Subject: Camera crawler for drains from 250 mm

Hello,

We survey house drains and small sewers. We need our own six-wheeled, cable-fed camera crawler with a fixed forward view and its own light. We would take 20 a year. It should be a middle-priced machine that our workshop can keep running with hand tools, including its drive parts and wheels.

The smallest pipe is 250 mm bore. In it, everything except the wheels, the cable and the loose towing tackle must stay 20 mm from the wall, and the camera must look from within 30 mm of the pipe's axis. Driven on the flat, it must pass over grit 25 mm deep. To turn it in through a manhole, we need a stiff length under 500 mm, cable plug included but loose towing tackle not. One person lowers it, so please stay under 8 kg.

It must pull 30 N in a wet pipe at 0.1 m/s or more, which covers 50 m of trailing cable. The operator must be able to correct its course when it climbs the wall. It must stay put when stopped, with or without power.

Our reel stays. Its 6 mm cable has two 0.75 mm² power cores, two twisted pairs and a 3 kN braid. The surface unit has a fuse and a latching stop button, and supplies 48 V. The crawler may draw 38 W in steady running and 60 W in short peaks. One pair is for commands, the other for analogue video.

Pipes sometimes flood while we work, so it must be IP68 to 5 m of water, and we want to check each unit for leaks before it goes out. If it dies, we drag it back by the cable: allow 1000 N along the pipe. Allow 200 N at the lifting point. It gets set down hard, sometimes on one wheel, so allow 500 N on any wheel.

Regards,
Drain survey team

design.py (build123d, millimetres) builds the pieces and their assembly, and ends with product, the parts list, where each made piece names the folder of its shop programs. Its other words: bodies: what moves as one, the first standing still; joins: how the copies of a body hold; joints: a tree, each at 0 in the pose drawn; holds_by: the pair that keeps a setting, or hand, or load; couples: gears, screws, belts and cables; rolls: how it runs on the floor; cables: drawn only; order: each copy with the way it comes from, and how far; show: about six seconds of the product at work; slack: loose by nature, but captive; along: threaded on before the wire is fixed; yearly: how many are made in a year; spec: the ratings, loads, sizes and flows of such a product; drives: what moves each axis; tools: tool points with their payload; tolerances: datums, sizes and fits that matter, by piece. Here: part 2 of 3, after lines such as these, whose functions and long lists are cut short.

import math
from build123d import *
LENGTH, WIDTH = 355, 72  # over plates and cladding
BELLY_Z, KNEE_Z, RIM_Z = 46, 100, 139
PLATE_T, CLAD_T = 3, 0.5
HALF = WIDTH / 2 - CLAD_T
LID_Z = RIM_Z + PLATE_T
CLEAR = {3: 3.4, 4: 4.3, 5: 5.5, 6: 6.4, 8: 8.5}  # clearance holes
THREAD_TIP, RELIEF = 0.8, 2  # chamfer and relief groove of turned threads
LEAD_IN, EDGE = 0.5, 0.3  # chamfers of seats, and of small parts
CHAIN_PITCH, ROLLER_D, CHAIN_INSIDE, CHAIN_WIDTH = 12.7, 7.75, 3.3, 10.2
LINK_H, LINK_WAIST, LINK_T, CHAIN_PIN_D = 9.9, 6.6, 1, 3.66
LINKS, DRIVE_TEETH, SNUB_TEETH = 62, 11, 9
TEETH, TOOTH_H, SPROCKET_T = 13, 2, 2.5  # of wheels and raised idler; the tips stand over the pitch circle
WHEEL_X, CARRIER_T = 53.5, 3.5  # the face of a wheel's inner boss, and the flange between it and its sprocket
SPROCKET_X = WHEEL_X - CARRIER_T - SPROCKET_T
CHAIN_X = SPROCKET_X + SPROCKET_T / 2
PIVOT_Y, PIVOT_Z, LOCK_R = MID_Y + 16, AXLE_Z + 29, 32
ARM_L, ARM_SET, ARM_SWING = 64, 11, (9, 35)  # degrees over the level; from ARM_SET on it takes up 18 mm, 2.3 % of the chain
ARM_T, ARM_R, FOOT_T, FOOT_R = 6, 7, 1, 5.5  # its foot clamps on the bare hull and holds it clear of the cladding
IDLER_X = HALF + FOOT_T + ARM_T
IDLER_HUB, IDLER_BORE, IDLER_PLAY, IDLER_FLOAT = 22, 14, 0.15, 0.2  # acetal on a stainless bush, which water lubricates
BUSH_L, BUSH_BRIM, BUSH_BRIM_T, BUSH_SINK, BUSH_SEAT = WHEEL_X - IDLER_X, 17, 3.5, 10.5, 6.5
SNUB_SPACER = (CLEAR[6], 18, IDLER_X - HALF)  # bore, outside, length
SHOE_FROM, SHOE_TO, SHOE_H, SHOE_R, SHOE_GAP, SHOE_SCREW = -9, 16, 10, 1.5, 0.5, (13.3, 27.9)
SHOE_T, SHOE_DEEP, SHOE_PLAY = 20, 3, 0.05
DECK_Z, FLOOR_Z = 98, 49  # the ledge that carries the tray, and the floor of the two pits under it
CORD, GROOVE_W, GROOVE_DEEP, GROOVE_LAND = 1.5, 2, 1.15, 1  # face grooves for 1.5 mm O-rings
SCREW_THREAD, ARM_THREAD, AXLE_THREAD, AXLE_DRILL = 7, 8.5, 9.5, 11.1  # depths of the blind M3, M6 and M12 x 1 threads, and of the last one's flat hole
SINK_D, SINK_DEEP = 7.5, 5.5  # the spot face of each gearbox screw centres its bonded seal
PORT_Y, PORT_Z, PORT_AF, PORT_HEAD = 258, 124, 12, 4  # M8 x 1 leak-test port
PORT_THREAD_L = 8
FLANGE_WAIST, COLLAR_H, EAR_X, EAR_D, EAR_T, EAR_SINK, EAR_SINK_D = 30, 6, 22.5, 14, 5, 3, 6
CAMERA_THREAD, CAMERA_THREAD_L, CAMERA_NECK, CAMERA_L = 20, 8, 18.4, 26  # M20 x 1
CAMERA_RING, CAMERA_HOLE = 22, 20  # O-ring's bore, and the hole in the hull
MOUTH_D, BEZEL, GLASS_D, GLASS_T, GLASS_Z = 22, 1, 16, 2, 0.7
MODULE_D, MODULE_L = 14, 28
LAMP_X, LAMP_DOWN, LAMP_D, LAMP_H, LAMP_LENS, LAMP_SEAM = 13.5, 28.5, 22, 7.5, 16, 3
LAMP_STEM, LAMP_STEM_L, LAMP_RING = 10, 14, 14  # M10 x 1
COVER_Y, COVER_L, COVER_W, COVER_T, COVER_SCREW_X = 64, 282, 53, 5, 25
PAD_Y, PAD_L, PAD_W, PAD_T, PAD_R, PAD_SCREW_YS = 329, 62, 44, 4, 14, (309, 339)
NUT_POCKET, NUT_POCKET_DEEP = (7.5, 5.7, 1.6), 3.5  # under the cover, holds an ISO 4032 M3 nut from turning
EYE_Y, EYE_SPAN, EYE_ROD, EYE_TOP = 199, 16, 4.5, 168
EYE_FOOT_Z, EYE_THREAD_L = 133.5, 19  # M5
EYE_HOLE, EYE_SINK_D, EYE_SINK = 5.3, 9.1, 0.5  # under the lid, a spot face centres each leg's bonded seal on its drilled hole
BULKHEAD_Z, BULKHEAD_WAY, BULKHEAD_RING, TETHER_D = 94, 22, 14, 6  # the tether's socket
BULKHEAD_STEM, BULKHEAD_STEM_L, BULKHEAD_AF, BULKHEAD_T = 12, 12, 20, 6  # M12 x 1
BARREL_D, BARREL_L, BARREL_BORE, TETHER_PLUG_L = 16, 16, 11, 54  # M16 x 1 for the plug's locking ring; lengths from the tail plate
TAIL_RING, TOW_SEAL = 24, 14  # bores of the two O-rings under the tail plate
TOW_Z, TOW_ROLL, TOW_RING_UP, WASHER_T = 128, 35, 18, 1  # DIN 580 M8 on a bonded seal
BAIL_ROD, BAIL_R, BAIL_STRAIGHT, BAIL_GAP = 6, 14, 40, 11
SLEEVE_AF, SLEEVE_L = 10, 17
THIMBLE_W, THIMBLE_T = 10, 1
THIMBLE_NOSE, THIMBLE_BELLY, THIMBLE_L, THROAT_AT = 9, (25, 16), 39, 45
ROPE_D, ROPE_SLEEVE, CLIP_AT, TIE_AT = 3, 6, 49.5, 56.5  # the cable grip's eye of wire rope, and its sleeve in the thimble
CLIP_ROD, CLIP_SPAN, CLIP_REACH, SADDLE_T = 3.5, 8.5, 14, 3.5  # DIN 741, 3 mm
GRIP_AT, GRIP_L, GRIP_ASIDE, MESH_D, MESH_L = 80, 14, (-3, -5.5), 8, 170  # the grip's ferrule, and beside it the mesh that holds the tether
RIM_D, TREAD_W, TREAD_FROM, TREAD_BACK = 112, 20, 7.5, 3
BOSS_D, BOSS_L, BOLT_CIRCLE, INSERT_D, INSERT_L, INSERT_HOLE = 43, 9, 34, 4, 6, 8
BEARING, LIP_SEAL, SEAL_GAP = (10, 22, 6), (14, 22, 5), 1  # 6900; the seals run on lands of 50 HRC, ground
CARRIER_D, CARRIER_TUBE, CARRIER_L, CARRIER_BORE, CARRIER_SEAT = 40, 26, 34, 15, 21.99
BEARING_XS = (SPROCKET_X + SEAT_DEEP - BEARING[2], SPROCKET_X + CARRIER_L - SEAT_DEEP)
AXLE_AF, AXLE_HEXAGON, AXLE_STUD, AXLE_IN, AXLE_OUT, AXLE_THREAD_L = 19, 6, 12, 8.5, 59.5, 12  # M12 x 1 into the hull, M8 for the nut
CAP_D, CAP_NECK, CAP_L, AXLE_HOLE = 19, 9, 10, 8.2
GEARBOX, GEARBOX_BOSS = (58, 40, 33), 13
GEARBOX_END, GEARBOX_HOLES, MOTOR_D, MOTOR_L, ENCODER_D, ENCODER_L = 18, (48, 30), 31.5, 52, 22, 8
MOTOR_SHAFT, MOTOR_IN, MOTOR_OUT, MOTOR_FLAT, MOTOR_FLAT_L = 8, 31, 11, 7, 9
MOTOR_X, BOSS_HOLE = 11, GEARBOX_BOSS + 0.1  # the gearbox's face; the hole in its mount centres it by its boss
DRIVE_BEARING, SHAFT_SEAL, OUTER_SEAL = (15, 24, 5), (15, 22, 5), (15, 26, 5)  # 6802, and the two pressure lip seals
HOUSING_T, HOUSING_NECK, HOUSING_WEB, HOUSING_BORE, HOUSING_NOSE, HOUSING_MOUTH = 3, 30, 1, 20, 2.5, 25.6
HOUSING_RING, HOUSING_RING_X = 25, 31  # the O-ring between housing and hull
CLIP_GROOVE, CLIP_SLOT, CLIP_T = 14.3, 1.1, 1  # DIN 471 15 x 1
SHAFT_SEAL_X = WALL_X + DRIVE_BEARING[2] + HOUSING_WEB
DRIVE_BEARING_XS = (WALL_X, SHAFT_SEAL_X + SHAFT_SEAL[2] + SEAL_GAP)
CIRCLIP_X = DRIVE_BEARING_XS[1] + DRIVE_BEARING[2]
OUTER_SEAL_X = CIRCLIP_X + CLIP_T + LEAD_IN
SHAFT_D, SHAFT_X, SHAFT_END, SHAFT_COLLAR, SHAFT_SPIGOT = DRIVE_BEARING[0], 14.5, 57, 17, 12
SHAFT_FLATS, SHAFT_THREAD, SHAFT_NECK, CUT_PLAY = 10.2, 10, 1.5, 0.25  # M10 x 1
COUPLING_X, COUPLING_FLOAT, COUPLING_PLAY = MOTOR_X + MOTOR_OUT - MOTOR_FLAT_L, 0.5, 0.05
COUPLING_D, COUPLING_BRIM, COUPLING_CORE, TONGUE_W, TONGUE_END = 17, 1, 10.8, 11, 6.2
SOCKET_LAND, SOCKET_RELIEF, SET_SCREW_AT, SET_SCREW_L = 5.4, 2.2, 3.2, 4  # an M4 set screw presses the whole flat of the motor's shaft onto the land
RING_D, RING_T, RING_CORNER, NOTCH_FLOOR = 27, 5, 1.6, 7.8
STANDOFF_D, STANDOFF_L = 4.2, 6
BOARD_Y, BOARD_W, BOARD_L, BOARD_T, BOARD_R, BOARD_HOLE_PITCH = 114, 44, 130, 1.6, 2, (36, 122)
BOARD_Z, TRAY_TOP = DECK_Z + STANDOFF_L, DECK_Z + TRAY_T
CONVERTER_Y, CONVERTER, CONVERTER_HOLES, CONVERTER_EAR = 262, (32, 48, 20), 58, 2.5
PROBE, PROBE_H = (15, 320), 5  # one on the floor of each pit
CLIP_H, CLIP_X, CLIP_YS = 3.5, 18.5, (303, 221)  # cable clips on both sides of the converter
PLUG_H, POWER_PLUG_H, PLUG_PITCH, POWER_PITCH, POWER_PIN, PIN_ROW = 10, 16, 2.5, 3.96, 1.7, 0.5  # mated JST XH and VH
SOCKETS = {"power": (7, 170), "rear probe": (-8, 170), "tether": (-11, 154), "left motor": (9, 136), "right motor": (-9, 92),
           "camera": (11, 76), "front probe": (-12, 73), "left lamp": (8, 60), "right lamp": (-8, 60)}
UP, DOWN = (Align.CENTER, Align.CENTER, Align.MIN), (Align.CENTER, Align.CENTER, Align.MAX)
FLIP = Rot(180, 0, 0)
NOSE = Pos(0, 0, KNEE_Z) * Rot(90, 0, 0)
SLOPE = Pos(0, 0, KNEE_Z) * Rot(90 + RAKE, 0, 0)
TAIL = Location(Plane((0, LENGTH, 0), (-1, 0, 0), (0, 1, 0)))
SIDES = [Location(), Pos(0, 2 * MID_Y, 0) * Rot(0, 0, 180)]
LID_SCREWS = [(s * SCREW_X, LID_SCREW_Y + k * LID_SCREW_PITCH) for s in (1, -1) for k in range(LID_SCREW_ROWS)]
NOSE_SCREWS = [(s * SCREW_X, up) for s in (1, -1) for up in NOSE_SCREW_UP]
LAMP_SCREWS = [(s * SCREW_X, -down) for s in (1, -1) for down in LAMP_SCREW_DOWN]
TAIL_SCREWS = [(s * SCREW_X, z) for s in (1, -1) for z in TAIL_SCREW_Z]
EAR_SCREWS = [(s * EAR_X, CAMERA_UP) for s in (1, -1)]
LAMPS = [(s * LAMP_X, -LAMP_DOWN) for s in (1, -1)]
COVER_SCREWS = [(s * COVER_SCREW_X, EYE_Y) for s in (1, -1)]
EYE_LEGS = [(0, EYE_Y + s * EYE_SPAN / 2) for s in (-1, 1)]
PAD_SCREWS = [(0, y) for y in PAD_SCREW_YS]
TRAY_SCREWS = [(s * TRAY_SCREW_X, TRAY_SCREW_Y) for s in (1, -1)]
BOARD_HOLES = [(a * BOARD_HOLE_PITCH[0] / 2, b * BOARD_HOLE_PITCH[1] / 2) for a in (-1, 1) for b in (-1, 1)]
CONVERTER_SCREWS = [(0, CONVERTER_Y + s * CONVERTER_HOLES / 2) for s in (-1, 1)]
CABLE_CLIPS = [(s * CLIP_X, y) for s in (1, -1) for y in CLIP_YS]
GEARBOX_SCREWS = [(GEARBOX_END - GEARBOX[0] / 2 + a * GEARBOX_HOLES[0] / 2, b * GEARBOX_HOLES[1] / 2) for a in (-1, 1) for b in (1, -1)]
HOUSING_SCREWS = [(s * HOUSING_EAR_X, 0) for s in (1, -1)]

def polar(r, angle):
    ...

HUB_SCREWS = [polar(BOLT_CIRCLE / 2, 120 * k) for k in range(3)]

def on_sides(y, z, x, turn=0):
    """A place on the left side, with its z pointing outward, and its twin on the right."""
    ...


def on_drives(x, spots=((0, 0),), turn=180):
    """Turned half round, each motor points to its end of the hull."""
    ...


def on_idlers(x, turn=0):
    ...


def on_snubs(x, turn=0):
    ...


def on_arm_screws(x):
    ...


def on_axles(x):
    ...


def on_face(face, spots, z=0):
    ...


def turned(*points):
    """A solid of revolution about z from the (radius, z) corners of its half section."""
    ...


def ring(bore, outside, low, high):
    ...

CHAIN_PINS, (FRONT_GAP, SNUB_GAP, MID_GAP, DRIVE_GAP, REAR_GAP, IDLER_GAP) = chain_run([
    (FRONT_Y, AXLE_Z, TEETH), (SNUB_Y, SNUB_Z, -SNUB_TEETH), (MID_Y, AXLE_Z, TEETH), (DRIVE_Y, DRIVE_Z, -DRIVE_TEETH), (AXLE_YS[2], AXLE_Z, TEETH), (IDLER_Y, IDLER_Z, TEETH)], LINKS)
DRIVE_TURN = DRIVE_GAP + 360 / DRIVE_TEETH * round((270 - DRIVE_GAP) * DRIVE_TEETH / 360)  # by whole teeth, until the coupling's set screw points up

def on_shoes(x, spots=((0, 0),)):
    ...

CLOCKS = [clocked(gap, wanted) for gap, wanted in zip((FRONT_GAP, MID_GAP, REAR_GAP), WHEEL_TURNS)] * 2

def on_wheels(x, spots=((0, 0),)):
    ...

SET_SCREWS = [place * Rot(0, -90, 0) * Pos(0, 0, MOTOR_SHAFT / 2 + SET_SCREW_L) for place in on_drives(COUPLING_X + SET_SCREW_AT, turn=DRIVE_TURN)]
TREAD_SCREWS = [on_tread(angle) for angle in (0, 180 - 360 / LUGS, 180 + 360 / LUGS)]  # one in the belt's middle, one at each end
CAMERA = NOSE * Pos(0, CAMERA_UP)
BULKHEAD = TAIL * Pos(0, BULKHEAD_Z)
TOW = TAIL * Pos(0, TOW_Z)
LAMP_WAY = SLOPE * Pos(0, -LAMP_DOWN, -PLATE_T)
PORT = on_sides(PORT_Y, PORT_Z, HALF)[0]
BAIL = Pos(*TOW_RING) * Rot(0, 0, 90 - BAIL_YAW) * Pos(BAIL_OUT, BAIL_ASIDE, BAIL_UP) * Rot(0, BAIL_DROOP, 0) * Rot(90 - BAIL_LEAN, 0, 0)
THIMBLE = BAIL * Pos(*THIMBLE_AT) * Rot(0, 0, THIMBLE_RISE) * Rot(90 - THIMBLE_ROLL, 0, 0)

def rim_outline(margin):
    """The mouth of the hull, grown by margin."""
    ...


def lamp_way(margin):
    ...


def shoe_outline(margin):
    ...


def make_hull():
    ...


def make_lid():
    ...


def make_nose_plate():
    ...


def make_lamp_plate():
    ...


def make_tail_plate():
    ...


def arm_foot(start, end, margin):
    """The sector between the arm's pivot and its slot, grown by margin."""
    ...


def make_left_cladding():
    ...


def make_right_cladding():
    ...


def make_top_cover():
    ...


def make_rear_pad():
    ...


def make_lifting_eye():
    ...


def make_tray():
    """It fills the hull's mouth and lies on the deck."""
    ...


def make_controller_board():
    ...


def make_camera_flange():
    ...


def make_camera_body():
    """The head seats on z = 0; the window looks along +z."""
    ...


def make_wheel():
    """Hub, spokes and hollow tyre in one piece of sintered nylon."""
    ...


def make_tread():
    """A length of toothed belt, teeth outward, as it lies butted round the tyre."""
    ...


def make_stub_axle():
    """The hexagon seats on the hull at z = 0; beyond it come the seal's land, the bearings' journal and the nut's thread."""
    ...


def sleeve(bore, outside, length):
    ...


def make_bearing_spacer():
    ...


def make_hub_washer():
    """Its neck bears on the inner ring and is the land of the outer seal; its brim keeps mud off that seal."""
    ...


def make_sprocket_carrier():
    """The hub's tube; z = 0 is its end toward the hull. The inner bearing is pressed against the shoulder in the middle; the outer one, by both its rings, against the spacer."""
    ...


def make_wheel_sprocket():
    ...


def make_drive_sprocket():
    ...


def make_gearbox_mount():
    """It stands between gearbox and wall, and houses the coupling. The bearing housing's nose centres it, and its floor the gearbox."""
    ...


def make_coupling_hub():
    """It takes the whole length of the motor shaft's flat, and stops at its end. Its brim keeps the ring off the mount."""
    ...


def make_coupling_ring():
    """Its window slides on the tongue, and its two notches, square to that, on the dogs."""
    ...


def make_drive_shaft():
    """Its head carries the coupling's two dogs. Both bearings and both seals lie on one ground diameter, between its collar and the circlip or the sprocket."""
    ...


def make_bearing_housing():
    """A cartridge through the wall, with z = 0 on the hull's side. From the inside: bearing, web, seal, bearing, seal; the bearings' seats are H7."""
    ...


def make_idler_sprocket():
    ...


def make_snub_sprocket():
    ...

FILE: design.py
def make_idler_bush():
    """Its screw clamps it fast; the sprocket turns on it, under its brim."""
    r, journal, brim, sink, top = CLEAR[6] / 2, (IDLER_BORE - IDLER_PLAY) / 2, BUSH_BRIM / 2, BUSH_SINK / 2, BUSH_L + BUSH_BRIM_T
    return turned((r, 0), (journal - EDGE, 0), (journal, EDGE), (journal, BUSH_L), (brim, BUSH_L), (brim, top - LEAD_IN), (brim - LEAD_IN, top), (sink, top), (sink, BUSH_SEAT), (r, BUSH_SEAT))


def make_snub_spacer():
    return sleeve(*SNUB_SPACER)


def arm_outline():
    with BuildSketch() as outline:
        Polygon((0, 0), (ARM_L, 0), polar(LOCK_R, ARM_SWING[1]), align=None)
        offset(amount=ARM_R)
    return outline.sketch


def arm_slot():
    with BuildSketch() as outline:
        SlotArc(Edge.make_circle(LOCK_R, start_angle=ARM_SWING[0], end_angle=ARM_SWING[1]), CLEAR[6])
    return outline.sketch


def make_idler_arm():
    """The pivot is the origin, and the foot stands on z = 0."""
    with BuildPart() as arm:
        extrude(Pos(0, 0, FOOT_T) * arm_outline(), ARM_T, dir=(0, 0, 1))
        extrude(arm_foot(*ARM_SWING, FOOT_R), FOOT_T, dir=(0, 0, 1))
        extrude(arm_slot(), FOOT_T + ARM_T, dir=(0, 0, 1), mode=Mode.SUBTRACT)
        Hole(CLEAR[6] / 2)
        with Locations((ARM_L, 0)):
            Hole(6 / 2)
    return arm.part


def make_chain_shoe():
    """Its hollow keeps the rollers in the drive sprocket's teeth, however slack the chain; its back carries the top run when that sags."""
    with BuildPart() as shoe:
        extrude(shoe_outline(0), SHOE_T, dir=(0, 0, 1))
        chamfer(shoe.faces().sort_by(Axis.Z)[0].edges(), EDGE)
        with Locations(SHOE_SCREW):
            Hole(CLEAR[3] / 2)
    return shoe.part


# Bought units

def make_chain():
    links = [Location((a + b) / 2, math.degrees(math.atan2((b - a).Y, (b - a).X))) for a, b in zip(CHAIN_PINS, CHAIN_PINS[1:] + CHAIN_PINS[:1])]
    hollow = (CHAIN_PITCH ** 2 + LINK_WAIST ** 2 - LINK_H ** 2) / 4 / (LINK_H - LINK_WAIST)
    lean = math.degrees(math.atan2(hollow + LINK_WAIST / 2, CHAIN_PITCH / 2))
    x, y = CHAIN_PITCH / 2 - polar(LINK_H / 2, lean)[0], polar(LINK_H / 2, lean)[1]
    with BuildSketch() as plate:
        with BuildLine():
            for s in (1, -1):
                ThreePointArc((-x, s * y), (0, s * LINK_WAIST / 2), (x, s * y))
                ThreePointArc((s * x, y), (s * (CHAIN_PITCH + LINK_H) / 2, 0), (s * x, -y))
        make_face()
    with BuildPart() as chain:
        for places, level in ((links[::2], CHAIN_INSIDE / 2), (links[1::2], CHAIN_INSIDE / 2 + LINK_T + 0.2)):
            with BuildSketch(Plane.XY.offset(level), Plane.XY.offset(-level - LINK_T)):
                with Locations(*places):
                    add(plate.sketch)
            extrude(amount=LINK_T)
        with Locations(*CHAIN_PINS):
            add(turned((0, -CHAIN_WIDTH / 2), (CHAIN_PIN_D / 2, -CHAIN_WIDTH / 2), (CHAIN_PIN_D / 2, -CHAIN_INSIDE / 2), (ROLLER_D / 2, -CHAIN_INSIDE / 2),
                       (ROLLER_D / 2, CHAIN_INSIDE / 2), (CHAIN_PIN_D / 2, CHAIN_INSIDE / 2), (CHAIN_PIN_D / 2, CHAIN_WIDTH / 2), (0, CHAIN_WIDTH / 2)))
    return chain.part


MOTOR_AXIS = Pos(GEARBOX_END - GEARBOX[0], 0, -GEARBOX[2] / 2) * Rot(0, -90, 0)


def make_gearbox():
    with BuildPart() as gearbox:
        with Locations((GEARBOX_END - GEARBOX[0] / 2, 0)):
            Box(*GEARBOX, align=DOWN)
        fillet(gearbox.edges().filter_by(Axis.Z), 3)
        Cylinder(GEARBOX_BOSS / 2, 1, align=UP)
        with Locations((0, 0, 1)):
            Hole(MOTOR_SHAFT / 2 + 0.05, MOTOR_IN + 1.1)
        with Locations(*GEARBOX_SCREWS):
            Hole(4 / 2, 6)
    return gearbox.part


def make_motor():
    with BuildPart() as motor:
        with Locations(MOTOR_AXIS):
            Cylinder(MOTOR_D / 2, MOTOR_L, align=UP)
        fillet(motor.faces().sort_by(Axis.X)[0].edges(), 1.5)
    return motor.part


def make_encoder():  # the cap over the Hall encoder, with the six-way socket for motor and encoder
    with BuildPart() as encoder:
        with Locations(MOTOR_AXIS * Pos(0, 0, MOTOR_L)):
            Cylinder(ENCODER_D / 2, ENCODER_L, align=UP)
            with Locations((0, -ENCODER_D / 2, 1)):
                Box(17, 10, 6, align=UP)
    return encoder.part


def make_motor_shaft():
    with BuildPart() as shaft:
        with Locations((0, 0, MOTOR_OUT)):
            Cylinder(MOTOR_SHAFT / 2, MOTOR_OUT + MOTOR_IN, align=DOWN)
        chamfer(shaft.edges().filter_by(GeomType.CIRCLE), 0.4)
        with Locations((MOTOR_FLAT, 0, MOTOR_OUT)):
            Box(MOTOR_SHAFT, MOTOR_SHAFT, MOTOR_FLAT_L, align=DOWN, mode=Mode.SUBTRACT)
    return shaft.part


def lip_seal(bore, outside, width):  # its sprung lip faces +z and the water
    r, room = bore / 2, (outside - bore) / 2
    case = [(0.93, 0), (1, 0.1), (1, 0.9), (0.93, 1), (0.76, 1), (0.72, 0.95), (0.72, 0.28)]
    lip = [(0.3, 0.28), (0.25, 0.42), (0.3, 0.56), (0.41, 0.66), (0.36, 0.88), (0.3, 0.95), (0.23, 0.95), (0, 0.72), (0.2, 0.28), (0.22, 0)]
    return turned(*[(r + a * room, b * width) for a, b in case], *[(r + a * width, b * width) for a, b in lip])


def bearing_ring(size, outer):
    bore, outside, width = size
    split = bore + 0.32 * (outside - bore)
    low, high = (split / 2 + 0.1, outside / 2) if outer else (bore / 2, split / 2)
    if outer:  # with its two seals, which lie below its faces
        seal = high - 0.16 * (outside - bore)
        return turned((low, EDGE), (seal, EDGE), (seal, 0), (high - EDGE, 0), (high, EDGE), (high, width - EDGE), (high - EDGE, width), (seal, width),
                      (seal, width - EDGE), (low, width - EDGE))
    return turned((low, EDGE), (low + EDGE, 0), (high, 0), (high, width), (low + EDGE, width), (low, width - EDGE))


def make_circlip():
    inner, back, lug, gap = CLIP_GROOVE / 2, 2.2, 3.6, 2
    with BuildPart() as clip:
        with BuildSketch():
            with Locations((0, 0.2 * back)):
                Circle(inner + 0.8 * back)
            with PolarLocations(inner + lug / 2, 2, start_angle=-110, angular_range=80):
                Circle(lug / 2 + 0.1)
                Circle(0.85, mode=Mode.SUBTRACT)  # for the pliers
            Circle(inner, mode=Mode.SUBTRACT)
            Rectangle(gap, 2 * CLIP_GROOVE, align=(Align.CENTER, Align.MAX), mode=Mode.SUBTRACT)
        extrude(amount=CLIP_T)
    return clip.part


def hexagon(across, height, bore=0):
    corner = across / 2 / math.cos(math.radians(30))
    rise = (corner - across / 2) * 0.6
    with BuildPart() as solid:
        add(turned((bore / 2, 0), (across / 2 - 0.05, 0), (corner + 0.05, rise), (corner + 0.05, height - rise), (across / 2 - 0.05, height), (bore / 2, height)))
        with BuildSketch():
            RegularPolygon(across / 2, 6, major_radius=False)
        extrude(amount=height, mode=Mode.INTERSECT)
    return solid.part


def lock_nut(size, across, height, whole):
    with BuildPart() as nut:
        add(hexagon(across, height, size))
        add(turned((size / 2, height), (0.47 * across, height), (0.47 * across, whole - 0.8), (0.4 * across, whole), (size / 2, whole)))
    return nut.part


def make_eye_dome_nut():  # DIN 1587 M5; being closed, it shuts the way along the thread
    with BuildPart() as nut:
        add(hexagon(8, 4))
        with BuildSketch(Plane.XZ):
            with BuildLine():
                Polyline((0, 10), (0, 4), (3.8, 4), (3.8, 6.2))
                RadiusArc((3.8, 6.2), (0, 10), -3.8)
            make_face()
        revolve(axis=Axis.Z)
        Cylinder(5 / 2, 6, align=UP, mode=Mode.SUBTRACT)
    return nut.part


def socket_screw(size, length, head, top, key, key_deep):
    """A screw with the given half section of its head, and a hexagon socket."""
    with BuildPart() as screw:
        add(turned((0, -length), (0.38 * size, -length), (size / 2, 0.12 * size - length), *head, (0, top)))
        with BuildSketch(Plane.XY.offset(top)):
            RegularPolygon(key / 2, 6, major_radius=False)
        extrude(amount=-key_deep, mode=Mode.SUBTRACT)
    return screw.part


def cap_screw(size, length):
    head, key = {3: (5.5, 2.5), 4: (7, 3), 6: (10, 5)}[size]
    return socket_screw(size, length, [(size / 2, 0), (head / 2, 0), (head / 2, 0.9 * size), (0.45 * head, size)], size, key, 0.55 * size)


def make_arm_screw():  # ISO 7380 M6 x 14
    return socket_screw(6, 14, [(3, 0), (5.25, 0), (5.25, 0.5), (4.75, 1.3), (3.6, 2.5), (2.4, 3.3)], 3.3, 4, 2.1)


def make_coupling_screw():  # ISO 4026 M4 x 4
    return socket_screw(4, SET_SCREW_L, [(2, 0)], 0, 2, 1.5)


def make_pad_screw():  # ISO 10642 M3 x 8
    return socket_screw(3, 8, [(1.5, -1.86), (3.36, 0)], 0, 2, 1.3)


def make_tread_screw():  # ISO 7049 ST2.9 x 9.5
    with BuildPart() as screw:
        add(turned((0, -9.5), (0.3, -9.5), (1.45, -7.2), (1.45, 0), (2.75, 0), (2.75, 1.4), (1.8, 2.4), (0, 2.4)))
        with Locations((0, 0, 2.4)):
            Box(3, 0.7, 1.3, align=DOWN, mode=Mode.SUBTRACT)
            Box(0.7, 3, 1.3, align=DOWN, mode=Mode.SUBTRACT)
    return screw.part


def make_clinch_nut():
    return turned((1.5, -0.9), (STANDOFF_D / 2, -0.9), (STANDOFF_D / 2, 0), (3.15, 0), (3.15, 1.5), (1.5, 1.5))


def o_ring(bore, cord):
    with BuildPart() as seal:
        Torus((bore + cord) / 2, cord / 2)
    return seal.part


def cord_ring(outline):
    """An O-ring as it lies in the groove round an outline."""
    path = outline(GROOVE_LAND + GROOVE_W / 2).wire()
    with BuildPart() as seal:
        with BuildSketch(Plane(path @ 0, z_dir=path % 0)):
            Circle(CORD / 2)
        sweep(path=path)
    return seal.part


def make_lid_seal():
    return cord_ring(rim_outline)


def make_lamp_plate_seal():
    return cord_ring(lamp_way)


def make_window():
    with BuildPart() as glass:
        Cylinder(GLASS_D / 2, GLASS_T, align=UP)
    return glass.part


def make_camera_module():
    """Lens, sensor and video board in one barrel; the lens's rim is at z = 0."""
    r = MODULE_D / 2
    with BuildPart() as module:
        with BuildSketch(Plane.XZ):
            with BuildLine():
                Polyline((0, -0.3), (0, -MODULE_L), (r, -MODULE_L), (r, 0), (r - 1, 0), (r - 3, -1.3))
                RadiusArc((r - 3, -1.3), (0, -0.3), -8.5)
            make_face()
        revolve(axis=Axis.Z)
    return module.part


def make_lamp_body():
    r, lens, stem, seal = LAMP_D / 2, LAMP_LENS / 2, LAMP_STEM / 2, LAMP_RING / 2
    return turned((0, -LAMP_STEM_L), (stem, -LAMP_STEM_L), (stem, 0), (seal, 0), (seal, GROOVE_DEEP), (seal + GROOVE_W, GROOVE_DEEP), (seal + GROOVE_W, 0), (r, 0),
                  (r, LAMP_SEAM - LEAD_IN), (r - LEAD_IN, LAMP_SEAM), (r, LAMP_SEAM + LEAD_IN), (r, LAMP_H - 2.5), (r - 0.6, LAMP_H - 1.2), (lens + 0.6, LAMP_H), (lens, LAMP_H), (lens, LAMP_H - 3), (0, LAMP_H - 3))


def make_lamp_lens():
    with BuildPart() as lens:
        with BuildSketch(Plane.XZ):
            with BuildLine():
                Polyline((0, LAMP_H + 2), (0, LAMP_H - 3), (LAMP_LENS / 2, LAMP_H - 3), (LAMP_LENS / 2, LAMP_H - 0.5))
                RadiusArc((LAMP_LENS / 2, LAMP_H - 0.5), (0, LAMP_H + 2), -16)
            make_face()
        revolve(axis=Axis.Z)
    return lens.part


def make_test_plug():
    with BuildPart() as plug:
        add(hexagon(PORT_AF, PORT_HEAD))
        Cylinder(8 / 2, PORT_THREAD_L, align=DOWN)
        add(ring(8, 10.6, 0, 0.75), mode=Mode.SUBTRACT)  # the O-ring's nest
        with BuildSketch(Plane.XY.offset(PORT_HEAD)):
            RegularPolygon(2.5, 6, major_radius=False)
        extrude(amount=-3, mode=Mode.SUBTRACT)
    return plug.part


def make_tether_socket():  # keyed, and potted so that no water passes along its contacts
    with BuildPart() as socket:
        add(hexagon(BULKHEAD_AF, BULKHEAD_T))
        Cylinder(BULKHEAD_STEM / 2, BULKHEAD_STEM_L, align=DOWN)
        add(ring(BARREL_BORE, BARREL_D, BULKHEAD_T, BARREL_L))
        add(ring(BULKHEAD_RING, BULKHEAD_RING + 2 * GROOVE_W, 0, GROOVE_DEEP), mode=Mode.SUBTRACT)
    return socket.part


def make_tether_plug():  # moulded onto the tether's jacket, with a locking ring and a bend relief
    nose, barrel, grip, mouth = BARREL_BORE / 2, BARREL_D / 2, BULKHEAD_AF / 2, BULKHEAD_T + 1
    return turned((0, mouth), (nose - LEAD_IN, mouth), (nose, mouth + LEAD_IN), (nose, BARREL_L), (barrel, BARREL_L), (barrel, mouth), (grip, mouth), (grip, BARREL_L + 4),
                  (nose + 1.5, BARREL_L + 5), (nose + 1.5, TETHER_PLUG_L - 18), (TETHER_D / 2 + 1, TETHER_PLUG_L), (0, TETHER_PLUG_L))


def make_tow_eye():  # DIN 580 M8
    with BuildPart() as bolt:
        add(turned((0, -13), (3.25, -13), (4, -12.25), (4, 0), (10, 0), (10, 2.7), (2.2, 6), (0, 6)))
        with Locations(Location((0, 0, TOW_RING_UP), (90, 0, 0))):
            Torus(14, 4)
    return bolt.part


def seal_lip(bore, outside):  # of a bonded seal
    section = [(0, 0.3), (0.25, -0.15), (0.5, -0.15), (1, 0), (1, 1), (0.5, 1.15), (0.25, 1.15), (0, 0.7)]
    return turned(*[((bore + a * (outside - bore)) / 2, b * WASHER_T) for a, b in section])


def make_tow_bail():
    """An oval screw link, open under its sleeve; the origin is the centre of the end that hangs in the eye."""
    near, far = (BAIL_STRAIGHT - BAIL_GAP) / 2, (BAIL_STRAIGHT + BAIL_GAP) / 2
    with BuildPart() as bail:
        with BuildLine() as path:
            Line((near, -BAIL_R), (0, -BAIL_R))
            ThreePointArc((0, -BAIL_R), (-BAIL_R, 0), (0, BAIL_R))
            Line((0, BAIL_R), (BAIL_STRAIGHT, BAIL_R))
            ThreePointArc((BAIL_STRAIGHT, BAIL_R), (BAIL_STRAIGHT + BAIL_R, 0), (BAIL_STRAIGHT, -BAIL_R))
            Line((BAIL_STRAIGHT, -BAIL_R), (far, -BAIL_R))
        with BuildSketch(Plane.YZ.offset(near)):
            with Locations((-BAIL_R, 0)):
                Circle(BAIL_ROD / 2)
        sweep(path=path.line)
    return bail.part


LEG_Y = ROPE_D / 2 + 0.05


def rope_line(end):
    """The eye's centre line round the thimble, from x = end and back to it."""
    if end > THROAT_AT:
        half, radii = [(end, LEG_Y), (THROAT_AT, LEG_Y), THIMBLE_BELLY, (0, THIMBLE_NOSE)], [7, 18, 9]
    else:
        share = (THROAT_AT - end) / (THROAT_AT - THIMBLE_BELLY[0])
        half, radii = [(end, LEG_Y + share * (THIMBLE_BELLY[1] - LEG_Y)), THIMBLE_BELLY, (0, THIMBLE_NOSE)], [18, 9]
    with BuildLine() as line:
        FilletPolyline(*half, *[(x, -y) for x, y in reversed(half)], radius=radii + radii[::-1])
    return line.wire()


def make_thimble():
    path = rope_line(THIMBLE_L)
    with BuildPart() as thimble:
        with BuildSketch(Plane(path @ 0, x_dir=Vector(0, 0, 1).cross(path % 0), z_dir=path % 0)):  # a channel, open to the outside
            with Locations((ROPE_SLEEVE / 2 + THIMBLE_T - THIMBLE_W / 2, 0)):
                Circle(THIMBLE_W / 2)
                Circle(THIMBLE_W / 2 - THIMBLE_T + 0.02, mode=Mode.SUBTRACT)
                Rectangle(THIMBLE_W, 2 * THIMBLE_W, align=(Align.MAX, Align.CENTER), mode=Mode.SUBTRACT)
        sweep(path=path)
    return thimble.part


def make_strain_loop():
    """The eye of the tether's cable grip: wire rope, with both ends swaged in the grip's ferrule. It takes the whole pull, and carries no conductor."""
    path = rope_line(GRIP_AT + GRIP_L)
    with BuildPart() as rope:
        with BuildSketch(Plane(path @ 0, z_dir=path % 0)):
            Circle(ROPE_D / 2)
        sweep(path=path)
    return rope.part


def make_loop_sleeve():
    path = rope_line(THIMBLE_L)
    with BuildPart() as hose:
        with BuildSketch(Plane(path @ 0, z_dir=path % 0)):
            Circle(ROPE_SLEEVE / 2)
            Circle(ROPE_D / 2 + 0.02, mode=Mode.SUBTRACT)
        sweep(path=path)
    return hose.part


def make_cable_grip():
    """The ferrule of the eye, and beside it the mouth of the mesh, through which the tether leaves unloaded."""
    with BuildPart() as grip:
        with BuildSketch(Plane.YZ):
            SlotCenterToCenter(2 * LEG_Y, 2 * ROPE_D)
            with Locations(GRIP_ASIDE):
                Circle(MESH_D / 2 + 0.5)
                Circle(TETHER_D / 2 + 0.1, mode=Mode.SUBTRACT)
            SlotCenterToCenter(2 * LEG_Y, ROPE_D, mode=Mode.SUBTRACT)
        extrude(amount=GRIP_L)
    return grip.part


def make_rope_clip():
    """A U-bolt draws both legs of the eye, which run along x, onto a saddle. It only keeps the thimble in."""
    seat = LEG_Y + ROPE_D / 2
    bow, plate = seat - (CLIP_SPAN - CLIP_ROD) / 2, seat + ROPE_D
    with BuildPart() as clip:
        with BuildLine(Plane.YZ) as path:
            Line((-CLIP_REACH, CLIP_SPAN / 2), (bow, CLIP_SPAN / 2))
            ThreePointArc((bow, CLIP_SPAN / 2), (bow + CLIP_SPAN / 2, 0), (bow, -CLIP_SPAN / 2))
            Line((bow, -CLIP_SPAN / 2), (-CLIP_REACH, -CLIP_SPAN / 2))
        with BuildSketch(Plane.XZ.offset(CLIP_REACH)):
            with Locations((0, CLIP_SPAN / 2)):
                Circle(CLIP_ROD / 2)
        sweep(path=path.line)
        with BuildSketch(Plane.XZ.offset(plate)):
            SlotCenterToCenter(CLIP_SPAN, 9, rotation=90)
        extrude(amount=SADDLE_T)
        with BuildSketch(Plane.XZ.offset(seat)):
            SlotCenterToCenter(CLIP_SPAN, CLIP_ROD + 1, rotation=90)
        extrude(amount=plate - seat)
        with Locations(*[Pos(0, -plate - SADDLE_T, s * CLIP_SPAN / 2) * Rot(90, 0, 0) for s in (1, -1)]):
            add(hexagon(6.5, 3))
    return clip.part


def make_cable_tie():
    """Round both legs of the eye."""
    strap, wide, neck = 1.2, 3.6, 3.5
    with BuildPart() as tie:
        with BuildSketch(Plane.YZ):
            SlotCenterToCenter(2 * LEG_Y, ROPE_D + 2 * strap)
            Rectangle(LEG_Y + ROPE_D / 2 + neck, 2 * strap, align=(Align.MIN, Align.CENTER))
            SlotCenterToCenter(2 * LEG_Y, ROPE_D, mode=Mode.SUBTRACT)
        extrude(amount=wide / 2, both=True)
        with Locations((0, LEG_Y + ROPE_D / 2 + neck, 0)):
            Box(6.2, 4.6, 6.4, align=(Align.CENTER, Align.MIN, Align.CENTER))
    return tie.part


def make_converter():
    width, length, height = CONVERTER
    with BuildPart() as converter:
        Box(width, length, height, align=UP)
        fillet(converter.edges().filter_by(Axis.Z), 3)
        with BuildSketch():
            SlotCenterToCenter(CONVERTER_HOLES, 9, rotation=90)
            with Locations((0, CONVERTER_HOLES / 2), (0, -CONVERTER_HOLES / 2)):
                Circle(CLEAR[3] / 2, mode=Mode.SUBTRACT)
        extrude(amount=CONVERTER_EAR)
        with Locations((width / 2 - 4, 8 - length / 2, height), (width / 2 - 4, length / 2 - 8, height)):
            Box(8, 9, 5, align=UP)  # output and input sockets
    return converter.part


def connector(ways, pitch, deep, high):  # a keyed header with its plug in
    wide = (ways - 1) * pitch + 4.9
    with BuildPart() as mated:
        Box(wide, deep, 0.7 * high, align=UP)
        Box(wide - 1.6, deep - 1.6, high, align=UP)
        with Locations((0, deep / 2 - 0.8, 0)):
            Box(wide / 3, 1.6, 0.85 * high, align=UP)  # key and latch
    return mated.part


def make_cable_clip():
    with BuildPart() as clip:
        with BuildSketch(Plane.YZ):
            with Locations((0, CLIP_H)):
                Circle(3.1)
                Circle(2.1, mode=Mode.SUBTRACT)
                Rectangle(2.4, 4, align=(Align.CENTER, Align.MIN), mode=Mode.SUBTRACT)
        extrude(amount=3, both=True)
        Box(12, 12, 1, align=UP)
    return clip.part


def make_leak_probe():
    with BuildPart() as probe:
        Box(12, 14, PROBE_H, align=UP)
        fillet(probe.edges().filter_by(Axis.Z), 2)
    return probe.part


if __name__ == "__main__":
    level, camera_seat = Location(), CAMERA * Pos(0, 0, COLLAR_H)
    m3x6, m3x8, m3x10, m3x12, m3x14, m3x25 = (cap_screw(3, length) for length in (6, 8, 10, 12, 14, 25))
    m4x25, m6x12, m6x20, arm_screw = cap_screw(4, 25), cap_screw(6, 12), cap_screw(6, 20), make_arm_screw()
    wheel, tread, tread_screw, axle = make_wheel(), make_tread(), make_tread_screw(), make_stub_axle()
    spacer, hub_washer, carrier = make_bearing_spacer(), make_hub_washer(), make_sprocket_carrier()
    sprocket, insert, hub_seal = make_wheel_sprocket(), ring(3, INSERT_D, -INSERT_L, 0), lip_seal(*LIP_SEAL)
    wheel_inner, wheel_outer, axle_nut = bearing_ring(BEARING, False), bearing_ring(BEARING, True), lock_nut(8, 13, 6.8, 9.2)
    gearbox, motor, encoder, motor_shaft = make_gearbox(), make_motor(), make_encoder(), make_motor_shaft()
    mount, coupling_hub, coupling_ring, coupling_screw = make_gearbox_mount(), make_coupling_hub(), make_coupling_ring(), make_coupling_screw()
    screw_ring, screw_lip = ring(5.4, 7, 0, WASHER_T), seal_lip(4.5, 5.4)
    shaft_seal, outer_seal, housing_seal = lip_seal(*SHAFT_SEAL), lip_seal(*OUTER_SEAL), o_ring(HOUSING_RING, CORD)
    drive_shaft, drive_sprocket, drive_nut = make_drive_shaft(), make_drive_sprocket(), hexagon(16, 5, SHAFT_THREAD)
    housing, circlip, drive_inner, drive_outer = make_bearing_housing(), make_circlip(), bearing_ring(DRIVE_BEARING, False), bearing_ring(DRIVE_BEARING, True)

    chain, shoe, lock_washer = make_chain(), make_chain_shoe(), ring(10.5, 16, 0, WASHER_T)
    arm, idler_sprocket, snub_sprocket, bush, snub_spacer = make_idler_arm(), make_idler_sprocket(), make_snub_sprocket(), make_idler_bush(), make_snub_spacer()
    lamp_body, lamp_lens, lamp_nut, lamp_seal = make_lamp_body(), make_lamp_lens(), hexagon(14, 3, LAMP_STEM), o_ring(LAMP_RING, CORD)
    camera_seal, pad_screw, pad_nut = o_ring(CAMERA_RING, CORD), make_pad_screw(), hexagon(5.5, 2.4, 3)
    eye_nut, dome_nut, eye_ring, eye_lip = hexagon(8, 4.7, 5), make_eye_dome_nut(), ring(6.8, 9, 0, WASHER_T), seal_lip(5.7, 6.8)
    standoff, clinch_nut, cable_clip, probe = ring(3, STANDOFF_D, 0, STANDOFF_L), make_clinch_nut(), make_cable_clip(), make_leak_probe()
    plug_2, plug_3, plug_4, plug_6 = (connector(ways, PLUG_PITCH, 5.8, PLUG_H) for ways in (2, 3, 4, 6))
    board_top, squeezed, cover_top = BOARD_Z + BOARD_T, GROOVE_DEEP - CORD / 2, LID_Z + COVER_T
    hub_seals = [Pos(0, 0, LEAD_IN + LIP_SEAL[2]) * FLIP, Pos(0, 0, CARRIER_L - LEAD_IN - LIP_SEAL[2])]
    board_holes = [(x, BOARD_Y + y) for x, y in BOARD_HOLES]
    assembly = Compound(children=[
        level * make_hull(),  # Hull-1
        Pos(0, 0, RIM_Z) * make_lid(),  # Lid-1
        Pos(0, 0, RIM_Z - squeezed) * make_lid_seal(),  # Lid seal-1
        *[p * m3x8 for p in on_face(level, LID_SCREWS, LID_Z)],  # Lid screw
        NOSE * Pos(0, 0, -PLATE_T) * make_nose_plate(),  # Nose plate-1
        SLOPE * Pos(0, 0, -PLATE_T) * make_lamp_plate(),  # Lamp plate-1
        LAMP_WAY * Pos(0, 0, -squeezed) * make_lamp_plate_seal(),  # Lamp plate seal-1
        TAIL * Pos(0, 0, -PLATE_T) * make_tail_plate(),  # Tail plate-1
        BULKHEAD * Pos(0, 0, -PLATE_T - squeezed) * o_ring(TAIL_RING, CORD),  # Tail plate seal-1
        TOW * Pos(0, 0, -PLATE_T - squeezed) * o_ring(TOW_SEAL, CORD),  # Tow seal-1
        *[p * m3x8 for p in on_face(NOSE, NOSE_SCREWS) + on_face(SLOPE, LAMP_SCREWS) + on_face(TAIL, TAIL_SCREWS)],  # Plate screw
        Location(Plane.YZ.offset(HALF)) * make_left_cladding(),  # Left cladding-1
        Location(Plane.YZ.offset(-WIDTH / 2)) * make_right_cladding(),  # Right cladding-1
        PORT * make_test_plug(),  # Test plug-1
        PORT * Pos(0, 0, 0.25) * o_ring(8, 1),  # Plug seal-1
        Pos(0, 0, LID_Z) * make_top_cover(),  # Top cover-1
        *[p * m3x14 for p in on_face(level, COVER_SCREWS, cover_top)],  # Cover screw
        Pos(0, PAD_Y, cover_top) * make_rear_pad(),  # Rear pad-1
        *[p * pad_screw for p in on_face(level, PAD_SCREWS, cover_top + PAD_T)],  # Pad screw
        *[p * FLIP * pad_nut for p in on_face(level, PAD_SCREWS, LID_Z + NUT_POCKET_DEEP)],  # Pad nut
        Pos(0, EYE_Y, EYE_FOOT_Z) * make_lifting_eye(),  # Lifting eye-1
        *[p * eye_nut for p in on_face(level, EYE_LEGS, cover_top)],  # Eye nut
        *[p * FLIP * eye_ring for p in on_face(level, EYE_LEGS, RIM_Z + EYE_SINK)],  # Eye seal ring
        *[p * FLIP * eye_lip for p in on_face(level, EYE_LEGS, RIM_Z + EYE_SINK)],  # Eye seal lip
        *[p * FLIP * dome_nut for p in on_face(level, EYE_LEGS, RIM_Z + EYE_SINK - WASHER_T)],  # Eye dome nut
        CAMERA * make_camera_flange(),  # Camera flange-1
        *[p * m3x10 for p in on_face(NOSE, EAR_SCREWS, EAR_T - EAR_SINK)],  # Flange screw
        *[CAMERA * Pos(0, 0, z) * camera_seal for z in (-PLATE_T - squeezed, squeezed, COLLAR_H - squeezed)],  # Camera seal
        camera_seat * make_camera_body(),  # Camera body-1
        camera_seat * Pos(0, 0, GLASS_Z) * make_window(),  # Window-1
        camera_seat * Pos(0, 0, GLASS_Z) * make_camera_module(),  # Camera module-1
        *[p * lamp_body for p in on_face(SLOPE, LAMPS)],  # Lamp body
        *[p * lamp_lens for p in on_face(SLOPE, LAMPS)],  # Lamp lens
        *[p * lamp_seal for p in on_face(SLOPE, LAMPS, squeezed)],  # Lamp seal
        *[p * FLIP * lamp_nut for p in on_face(SLOPE, LAMPS, -PLATE_T)],  # Lamp nut
        *[p * gearbox for p in on_drives(MOTOR_X)],  # Gearbox
        *[p * motor for p in on_drives(MOTOR_X)],  # Motor
        *[p * encoder for p in on_drives(MOTOR_X)],  # Encoder
        *[p * motor_shaft for p in on_drives(MOTOR_X, turn=DRIVE_TURN)],  # Motor shaft
        *[p * mount for p in on_drives(MOTOR_X)],  # Gearbox mount
        *[p * coupling_hub for p in on_drives(COUPLING_X, turn=DRIVE_TURN)],  # Coupling hub
        *[p * coupling_screw for p in SET_SCREWS],  # Coupling screw
        *[p * coupling_ring for p in on_drives(COUPLING_X + (COUPLING_BRIM + TONGUE_END - RING_T) / 2, turn=DRIVE_TURN)],  # Coupling ring
        *[p * m4x25 for p in on_drives(HALF - SINK_DEEP + WASHER_T, GEARBOX_SCREWS)],  # Gearbox screw
        *[p * screw_ring for p in on_drives(HALF - SINK_DEEP, GEARBOX_SCREWS)],  # Screw seal ring
        *[p * screw_lip for p in on_drives(HALF - SINK_DEEP, GEARBOX_SCREWS)],  # Screw seal lip
        *[p * shaft_seal for p in on_drives(SHAFT_SEAL_X)],  # Shaft seal
        *[p * drive_shaft for p in on_drives(SHAFT_X, turn=DRIVE_TURN)],  # Drive shaft
        *[p * housing for p in on_drives(HALF)],  # Bearing housing
        *[p * housing_seal for p in on_drives(HOUSING_RING_X)],  # Housing seal
        *[p * outer_seal for p in on_drives(OUTER_SEAL_X)],  # Outer shaft seal
        *[p * m3x8 for p in on_drives(HALF + HOUSING_T, HOUSING_SCREWS)],  # Housing screw
        *[p * Pos(0, 0, x) * drive_inner for p in on_drives(0) for x in DRIVE_BEARING_XS],  # Drive bearing inner
        *[p * Pos(0, 0, x) * drive_outer for p in on_drives(0) for x in DRIVE_BEARING_XS],  # Drive bearing outer
        *[p * circlip for p in on_drives(CIRCLIP_X + (CLIP_SLOT - CLIP_T) / 2)],  # Circlip
        *[p * drive_sprocket for p in on_drives(SPROCKET_X, turn=DRIVE_TURN)],  # Drive sprocket
        *[p * lock_washer for p in on_drives(SPROCKET_X + SPROCKET_T)],  # Lock washer
        *[p * drive_nut for p in on_drives(SPROCKET_X + SPROCKET_T + WASHER_T)],  # Drive nut
        *[p * chain for p in on_sides(0, 0, CHAIN_X)],  # Chain
        *[p * shoe for p in on_shoes(HALF - SHOE_DEEP)],  # Chain shoe
        *[p * m3x25 for p in on_shoes(HALF - SHOE_DEEP + SHOE_T, [SHOE_SCREW])],  # Shoe screw
        *[p * arm for p in on_sides(PIVOT_Y, PIVOT_Z, HALF, 180 - ARM_SET)],  # Idler arm
        *[p * arm_screw for p in on_arm_screws(IDLER_X)],  # Arm screw
        *[p * idler_sprocket for p in on_idlers(IDLER_X + IDLER_FLOAT, IDLER_GAP)],  # Idler sprocket
        *[p * snub_sprocket for p in on_snubs(IDLER_X + IDLER_FLOAT, SNUB_GAP)],  # Snub sprocket
        *[p * bush for p in on_idlers(IDLER_X) + on_snubs(IDLER_X)],  # Idler bush
        *[p * m6x12 for p in on_idlers(IDLER_X + BUSH_SEAT)],  # Idler screw
        *[p * snub_spacer for p in on_snubs(HALF)],  # Snub spacer
        *[p * m6x20 for p in on_snubs(IDLER_X + BUSH_SEAT)],  # Snub screw
        *[p * axle for p in on_axles(HALF)],  # Stub axle
        *[p * wheel for p in on_wheels(WHEEL_X)],  # Wheel
        *[p * tread for p in on_wheels(WHEEL_X + TREAD_FROM)],  # Tread
        *[p * q * Pos(0, 0, TREAD_BACK) * tread_screw for p in on_wheels(WHEEL_X) for q in TREAD_SCREWS],  # Tread screw
        *[p * FLIP * insert for p in on_wheels(WHEEL_X, HUB_SCREWS)],  # Insert
        *[p * Pos(0, 0, x) * wheel_inner for p in on_axles(0) for x in BEARING_XS],  # Wheel bearing inner
        *[p * Pos(0, 0, x) * wheel_outer for p in on_axles(0) for x in BEARING_XS],  # Wheel bearing outer
        *[p * q * hub_seal for p in on_axles(SPROCKET_X) for q in hub_seals],  # Hub seal
        *[p * spacer for p in on_axles(BEARING_XS[0] + BEARING[2])],  # Bearing spacer
        *[p * hub_washer for p in on_axles(BEARING_XS[1] + BEARING[2])],  # Hub washer
        *[p * axle_nut for p in on_axles(BEARING_XS[1] + BEARING[2] + CAP_L)],  # Axle nut
        *[p * carrier for p in on_wheels(SPROCKET_X)],  # Sprocket carrier
        *[p * Rot(0, 0, clock[1]) * sprocket for p, clock in zip(on_axles(SPROCKET_X), CLOCKS)],  # Wheel sprocket
        *[p * FLIP * m3x12 for p in on_wheels(SPROCKET_X, HUB_SCREWS)],  # Carrier screw
        Pos(0, 0, DECK_Z) * make_tray(),  # Tray-1
        *[p * m3x6 for p in on_face(level, TRAY_SCREWS, TRAY_TOP)],  # Tray screw
        *[p * standoff for p in on_face(level, board_holes, DECK_Z)],  # Standoff
        Pos(0, BOARD_Y, BOARD_Z) * make_controller_board(),  # Controller board-1
        *[p * m3x6 for p in on_face(level, board_holes, board_top)],  # Board screw
        Pos(*SOCKETS["power"], board_top) * connector(2, POWER_PITCH, 8.5, POWER_PLUG_H),  # Power connector-1
        *[Pos(*SOCKETS[n], board_top) * plug_4 for n in ("tether", "camera")],  # Video connector
        *[Pos(*SOCKETS[n], board_top) * Rot(0, 0, turn) * plug_6 for n, turn in (("left motor", 0), ("right motor", 180))],  # Motor connector
        *[Pos(*SOCKETS[n], board_top) * plug_2 for n in ("left lamp", "right lamp")],  # Small connector
        *[Pos(*SOCKETS[n], board_top) * plug_3 for n in ("front probe", "rear probe")],  # Probe connector
        Pos(0, CONVERTER_Y, TRAY_TOP) * make_converter(),  # Converter-1
        *[p * FLIP * clinch_nut for p in on_face(level, CONVERTER_SCREWS, DECK_Z)],  # Clinch nut
        *[p * m3x6 for p in on_face(level, CONVERTER_SCREWS, TRAY_TOP + CONVERTER_EAR)],  # Converter screw
        *[side * Pos(*PROBE, FLOOR_Z) * probe for side in SIDES],  # Leak probe
        *[p * Rot(0, 0, 90) * cable_clip for p in on_face(level, CABLE_CLIPS, TRAY_TOP)],  # Cable clip
        BULKHEAD * make_tether_socket(),  # Tether socket-1
        BULKHEAD * Pos(0, 0, squeezed) * o_ring(BULKHEAD_RING, CORD),  # Socket seal-1
        BULKHEAD * Pos(0, 0, -PLATE_T) * FLIP * hexagon(17, 3, BULKHEAD_STEM),  # Socket nut-1
        BULKHEAD * make_tether_plug(),  # Tether plug-1
        TOW * ring(10.6, 14, 0, WASHER_T),  # Bonded seal ring-1
        TOW * seal_lip(8.7, 10.6),  # Bonded seal lip-1
        TOW * Pos(0, 0, WASHER_T) * Rot(0, 0, -TOW_ROLL) * make_tow_eye(),  # Tow eye-1
        BAIL * make_tow_bail(),  # Tow bail-1
        BAIL * Pos((BAIL_STRAIGHT - SLEEVE_L) / 2, -BAIL_R) * Rot(0, 90, 0) * hexagon(SLEEVE_AF, SLEEVE_L, BAIL_ROD),  # Bail sleeve-1
        THIMBLE * make_thimble(),  # Thimble-1
        THIMBLE * make_strain_loop(),  # Strain loop-1
        THIMBLE * make_loop_sleeve(),  # Loop sleeve-1
        THIMBLE * Pos(GRIP_AT, 0) * make_cable_grip(),  # Cable grip-1
        THIMBLE * Pos(CLIP_AT, 0) * make_rope_clip(),  # Rope clip-1
        THIMBLE * Pos(TIE_AT, 0) * make_cable_tie(),  # Cable tie-1
    ])


def made(name, material, finish, **more):
    return {name: {"folder": name.lower().replace(" ", "_"), "material": material, "finish": finish, **more}}


def bought(name, sold_as, material, finish, grams, **more):
    return {name: {"bought": sold_as, "material": material, "finish": finish, "grams": grams, **more}}


def standard(sold_as, *names, finish="stainless steel"):
    return {name: {"bought": sold_as, "finish": finish} for name in names}


def thread(male, d, pitch, place, start, end):
    return {"male": male, "d": d, "pitch": pitch, "from": point(place, 0, 0, start), "to": point(place, 0, 0, end)}


def point(place, *spot):
    return [round(v, 2) for v in (place * Pos(*spot)).position]


def way(place, *toward):
    return [round(v, 4) for v in (place * Pos(*toward)).position - place.position]


def copies(name, count, group=0):
    """The names of one group of count copies."""
    return [f"{name}-{group * count + k + 1}" for k in range(count)]


def put(names, toward=None, travel=25, **more):
    step = {"put": [names] if isinstance(names, str) else names, **more}
    return {**step, "from": toward, "travel": travel} if toward else step


ALUMINIUM, STAINLESS, NBR = "aluminium 6061-T6", "stainless steel 304", "rubber NBR"
GEARMOTOR = "worm gear motor 12 V 30 rpm, 1.8 N m, 58 x 40, shaft 8 x 11, with Hall encoder"
LAMP, PRESSURE_SEAL = "sealed LED lamp 22 mm, 12 V 1.5 W, M10 stem", "pressure lip seal {} x {} x {}, NBR, stainless spring, 5 bar"
BONDED, EYE_BONDED, SCREW_BONDED = (f"bonded seal {size} x 1, nitrile, 400 bar" for size in ("M8, 8.7 x 14", "M5, 5.7 x 9", "M4, 4.5 x 7"))
SCREW_LINK = "oval screw link 6 mm, long pattern, stainless, 400 kg"
GRIP = f"offset-eye cable grip for 6 mm cable, stainless mesh {MESH_L} long, sleeved eye of 3 mm wire rope, 3 kN"
ORIGIN, ABOVE, BELOW, BEHIND, AHEAD = Location(), [0, 0, 1], [0, 0, -1], [0, 1, 0], [0, -1, 0]
OUTWARD, INWARD, CHIN = ([1, 0, 0], [-1, 0, 0]), ([-1, 0, 0], [1, 0, 0]), way(SLOPE, 0, 0, 1)
DRIVES, IDLERS, SNUBS = ([f"{side} {name}" for side in ("left", "right")] for name in ("drive", "idler", "snub"))
WHEELS = ["left front wheel", "left middle wheel", "left rear wheel", "right rear wheel", "right middle wheel", "right front wheel"]
RATED, PEAK, RPM = 1.8, 2.6, 30  # N m at the gearbox's shaft, and its speed without load; the peak is set by the drivers' 1.7 A limit

# Stub axles, axle nuts, tow eye, camera body, dome nuts and the screws of gearboxes, couplings, housings, shoes, idlers, carriers and pad are set with thread sealant
# All other screws go into the hull with isolating paste, which fills their blind holes; hubs, bearing housings and couplings are packed with marine grease
PIECES = {
    **made("Hull", ALUMINIUM, "aluminium", threads=[thread(False, AXLE_STUD, 1, p, 0, -AXLE_THREAD) for p in on_axles(HALF)]),
    **made("Lid", ALUMINIUM, "aluminium"),
    **made("Nose plate", ALUMINIUM, "aluminium"),
    **made("Lamp plate", ALUMINIUM, "aluminium"),
    **made("Tail plate", ALUMINIUM, "aluminium"),
    **made("Left cladding", "ABS", "#2e2c33 plastic"),  # printed with a carbon weave
    **made("Right cladding", "ABS", "#2e2c33 plastic"),
    **made("Top cover", "phenolic laminate", "#45454e plastic"),  # carbon-faced laminate
    **made("Rear pad", "acetal (POM)", "white plastic"),
    **made("Lifting eye", STAINLESS, "stainless steel"),
    **made("Camera flange", ALUMINIUM, "#26262a anodised", threads=[thread(False, CAMERA_THREAD, 1, ORIGIN, COLLAR_H, 0)]),
    **made("Camera body", ALUMINIUM, "#26262a anodised", threads=[thread(True, CAMERA_THREAD, 1, ORIGIN, -RELIEF, -CAMERA_THREAD_L)]),
    **made("Wheel", "PA12", "#62605c plastic"),
    **made("Stub axle", "stainless steel 420", "stainless steel", threads=[thread(True, AXLE_STUD, 1, ORIGIN, -RELIEF, -AXLE_IN)]),
    **made("Bearing spacer", ALUMINIUM, "aluminium"),
    **made("Hub washer", "stainless steel 420", "stainless steel"),
    **made("Sprocket carrier", ALUMINIUM, "aluminium"),
    **made("Wheel sprocket", STAINLESS, "stainless steel"),
    **made("Drive sprocket", STAINLESS, "stainless steel"),
    **made("Drive shaft", "stainless steel 420", "stainless steel"),
    **made("Bearing housing", ALUMINIUM, "#26262a anodised"),
    **made("Gearbox mount", ALUMINIUM, "aluminium"),
    **made("Coupling hub", "stainless steel 420", "stainless steel"),
    **made("Coupling ring", "phosphor bronze", "bronze"),
    **made("Idler arm", ALUMINIUM, "#26262a anodised"),
    **made("Idler sprocket", "acetal (POM)", "black plastic"),
    **made("Snub sprocket", "acetal (POM)", "black plastic"),
    **made("Idler bush", "stainless steel 303", "stainless steel"),
    **made("Snub spacer", ALUMINIUM, "aluminium"),
    **made("Chain shoe", "stainless steel 303", "stainless steel"),
    **made("Tray", "aluminium 5052-H32", "aluminium"),
    **made("Controller board", "FR4", "green"),
    **standard("ISO4762 M3x6", "Board screw", "Converter screw", "Tray screw"),
    **standard("ISO4762 M3x8", "Lid screw", "Plate screw", "Housing screw"),
    **standard("ISO4762 M3x10", "Flange screw"),
    **standard("ISO4762 M3x12", "Carrier screw"),
    **standard("ISO4762 M3x14", "Cover screw"),
    **standard("ISO4762 M3x25", "Shoe screw"),
    **standard("ISO4762 M4x25", "Gearbox screw"),
    **standard("ISO4026 M4x4", "Coupling screw"),
    **standard("ISO4762 M6x12", "Idler screw"),
    **standard("ISO4762 M6x20", "Snub screw"),
    **standard("ISO7380 M6x14", "Arm screw"),
    **standard("ISO10642 M3x8", "Pad screw"),
    **standard("TAPPING 2.9x9.5", "Tread screw"),
    **standard("ISO4032 M3", "Pad nut"),
    **standard("ISO4032 M5", "Eye nut"),
    **standard("DIN1587 M5", "Eye dome nut"),
    **standard("ISO7040 M8", "Axle nut"),
    **standard("ISO4035 M10x1", "Drive nut"),
    **standard("INSERT M3x6", "Insert", finish="brass"),
    **standard("STANDOFF M3x6", "Standoff"),
    **standard("CLINCH M3", "Clinch nut"),
    **standard("BEARING 6900", "Wheel bearing inner", "Wheel bearing outer"),  # all bearings are stainless and sealed on both sides
    **standard("BEARING 6802", "Drive bearing inner", "Drive bearing outer"),
    **standard("ORING 8x1", "Plug seal", finish="black rubber"),
    **standard("ORING 14x1.5", "Lamp seal", "Tow seal", "Socket seal", finish="black rubber"),
    **standard("ORING 22x1.5", "Camera seal", finish="black rubber"),
    **standard("ORING 24x1.5", "Tail plate seal", finish="black rubber"),
    **standard("ORING 25x1.5", "Housing seal", finish="black rubber"),
    **bought("Lid seal", "O-ring 240 x 1.5, NBR 50 Shore", NBR, "black rubber", 1.7),
    **bought("Lamp plate seal", "O-ring 43 x 1.5, NBR 50 Shore", NBR, "black rubber", 0.3),
    **bought("Tread", "open-ended toothed rubber belt 20 x 6.5, cut to 34 teeth", NBR, "black rubber", 39),
    **bought("Shaft seal", PRESSURE_SEAL.format(*SHAFT_SEAL), NBR, "black rubber", 2.3),
    **bought("Outer shaft seal", PRESSURE_SEAL.format(*OUTER_SEAL), NBR, "black rubber", 3.6),
    **bought("Hub seal", PRESSURE_SEAL.format(*LIP_SEAL), NBR, "black rubber", 2.5),
    **bought("Circlip", "shaft circlip DIN 471 15 x 1, groove 14.3 x 1.1", "stainless spring steel 301", "stainless steel", 0.7, flexible=True),
    **bought("Lock washer", "serrated safety washer 10.5 x 16 x 1, stainless", "stainless spring steel 301", "stainless steel", 0.9),
    **bought("Gearbox", GEARMOTOR, "zinc alloy", "zinc alloy", 230, threads=[thread(False, 4, 0.7, Pos(*spot), 0, -6) for spot in GEARBOX_SCREWS]),
    **bought("Motor", GEARMOTOR, "nickel steel", "nickel", 160),
    **bought("Encoder", GEARMOTOR, "PA6", "black plastic", 8),
    **bought("Motor shaft", GEARMOTOR, "steel", "steel", 16),
    **bought("Chain", f"roller chain 081, 1/2 x 1/8 inch, stainless, {LINKS} pitches with the connecting link", "stainless steel", "steel", 221),
    **bought("Window", "toughened glass disc 16 x 2", "glass", "clear", 1),
    **bought("Camera module", "barrel camera module 14 x 28, 1080p AHD, 12 V 1 W", "PC", "black plastic", 9),
    **bought("Lamp body", LAMP, "aluminium", "aluminium", 9, threads=[thread(True, LAMP_STEM, 1, ORIGIN, 0, -LAMP_STEM_L)]),
    **bought("Lamp lens", LAMP, "PC", "#fff3b0 plastic", 1),
    **bought("Lamp nut", "thin panel nut M10x1, hexagon 14, 3 thick, brass", "brass", "nickel", 2.5, threads=[thread(False, LAMP_STEM, 1, ORIGIN, 0, 3)]),
    **bought("Test plug", "hexagon screw plug M8x1 for an O-ring, stainless", "stainless steel", "stainless steel", 6.5, threads=[thread(True, 8, 1, ORIGIN, 0, -PORT_THREAD_L)]),
    **bought("Tether socket", "submersible bulkhead socket, 6 contacts, 300 V 5 A, water-blocked, 20 bar, with leads", "stainless steel", "stainless steel", 32,
             threads=[thread(True, BULKHEAD_STEM, 1, ORIGIN, 0, -BULKHEAD_STEM_L), thread(True, BARREL_D, 1, ORIGIN, BULKHEAD_T, BARREL_L)]),
    **bought("Tether plug", "submersible cable plug, 6 contacts, 300 V 5 A, with locking ring, moulded onto the tether", "TPU", "black plastic", 12,
             threads=[thread(False, BARREL_D, 1, ORIGIN, BULKHEAD_T + 1, BARREL_L)]),
    **bought("Socket nut", "thin panel nut M12x1, hexagon 17, 3 thick, brass", "brass", "nickel", 3.5, threads=[thread(False, BULKHEAD_STEM, 1, ORIGIN, 0, 3)]),
    **bought("Screw seal ring", SCREW_BONDED, "stainless steel", "stainless steel", 0.12),
    **bought("Screw seal lip", SCREW_BONDED, "rubber", "black rubber", 0.01),
    **bought("Bonded seal ring", BONDED, "stainless steel", "stainless steel", 0.5),
    **bought("Bonded seal lip", BONDED, "rubber", "black rubber", 0.04),
    **bought("Eye seal ring", EYE_BONDED, "stainless steel", "stainless steel", 0.2),
    **bought("Eye seal lip", EYE_BONDED, "rubber", "black rubber", 0.02),
    **bought("Tow eye", "eye bolt DIN580 M8, 140 kg, stainless A2", "stainless steel", "stainless steel", 47, threads=[thread(True, 8, 1.25, ORIGIN, 0, -13)]),
    **bought("Tow bail", SCREW_LINK, "stainless steel", "stainless steel", 35),
    **bought("Bail sleeve", SCREW_LINK, "stainless steel", "stainless steel", 8),
    **bought("Thimble", "wire rope thimble for 8 mm rope, stainless", "stainless steel", "stainless steel", 8),
    **bought("Strain loop", GRIP, "stainless steel", "grey steel", 8),
    **bought("Loop sleeve", GRIP, "TPU", "black rubber", 2.5),
    **bought("Cable grip", GRIP, "stainless steel", "stainless steel", 7),
    **bought("Rope clip", "wire rope clip DIN 741, 3 mm, stainless", "stainless steel", "grey steel", 8.5),
    **bought("Cable tie", "cable tie 3.6 x 140, nylon, 180 N", "pa66", "black plastic", 0.7, flexible=True),
    **bought("Converter", "potted, isolated DC-DC converter 48 V to 12 V, 5 A, with input fuse", "aluminium", "aluminium", 70),
    **bought("Power connector", "JST VH 2-way header and plug, 10 A", "PA6", "white plastic", 1.5),
    **bought("Video connector", "JST XH 4-way header and plug, 3 A", "PA6", "white plastic", 0.7),
    **bought("Motor connector", "JST XH 6-way header and plug, 3 A", "PA6", "white plastic", 1),
    **bought("Small connector", "JST XH 2-way header and plug, 3 A", "PA6", "white plastic", 0.4),
    **bought("Probe connector", "JST XH 3-way header and plug, 3 A", "PA6", "white plastic", 0.5),
    **bought("Leak probe", "self-adhesive water leak probe, 3.3 V", "ABS", "blue plastic", 1),
    **bought("Cable clip", "self-adhesive nylon cable clip, for 3 to 4 mm", "pa66", "black plastic", 0.3),
}
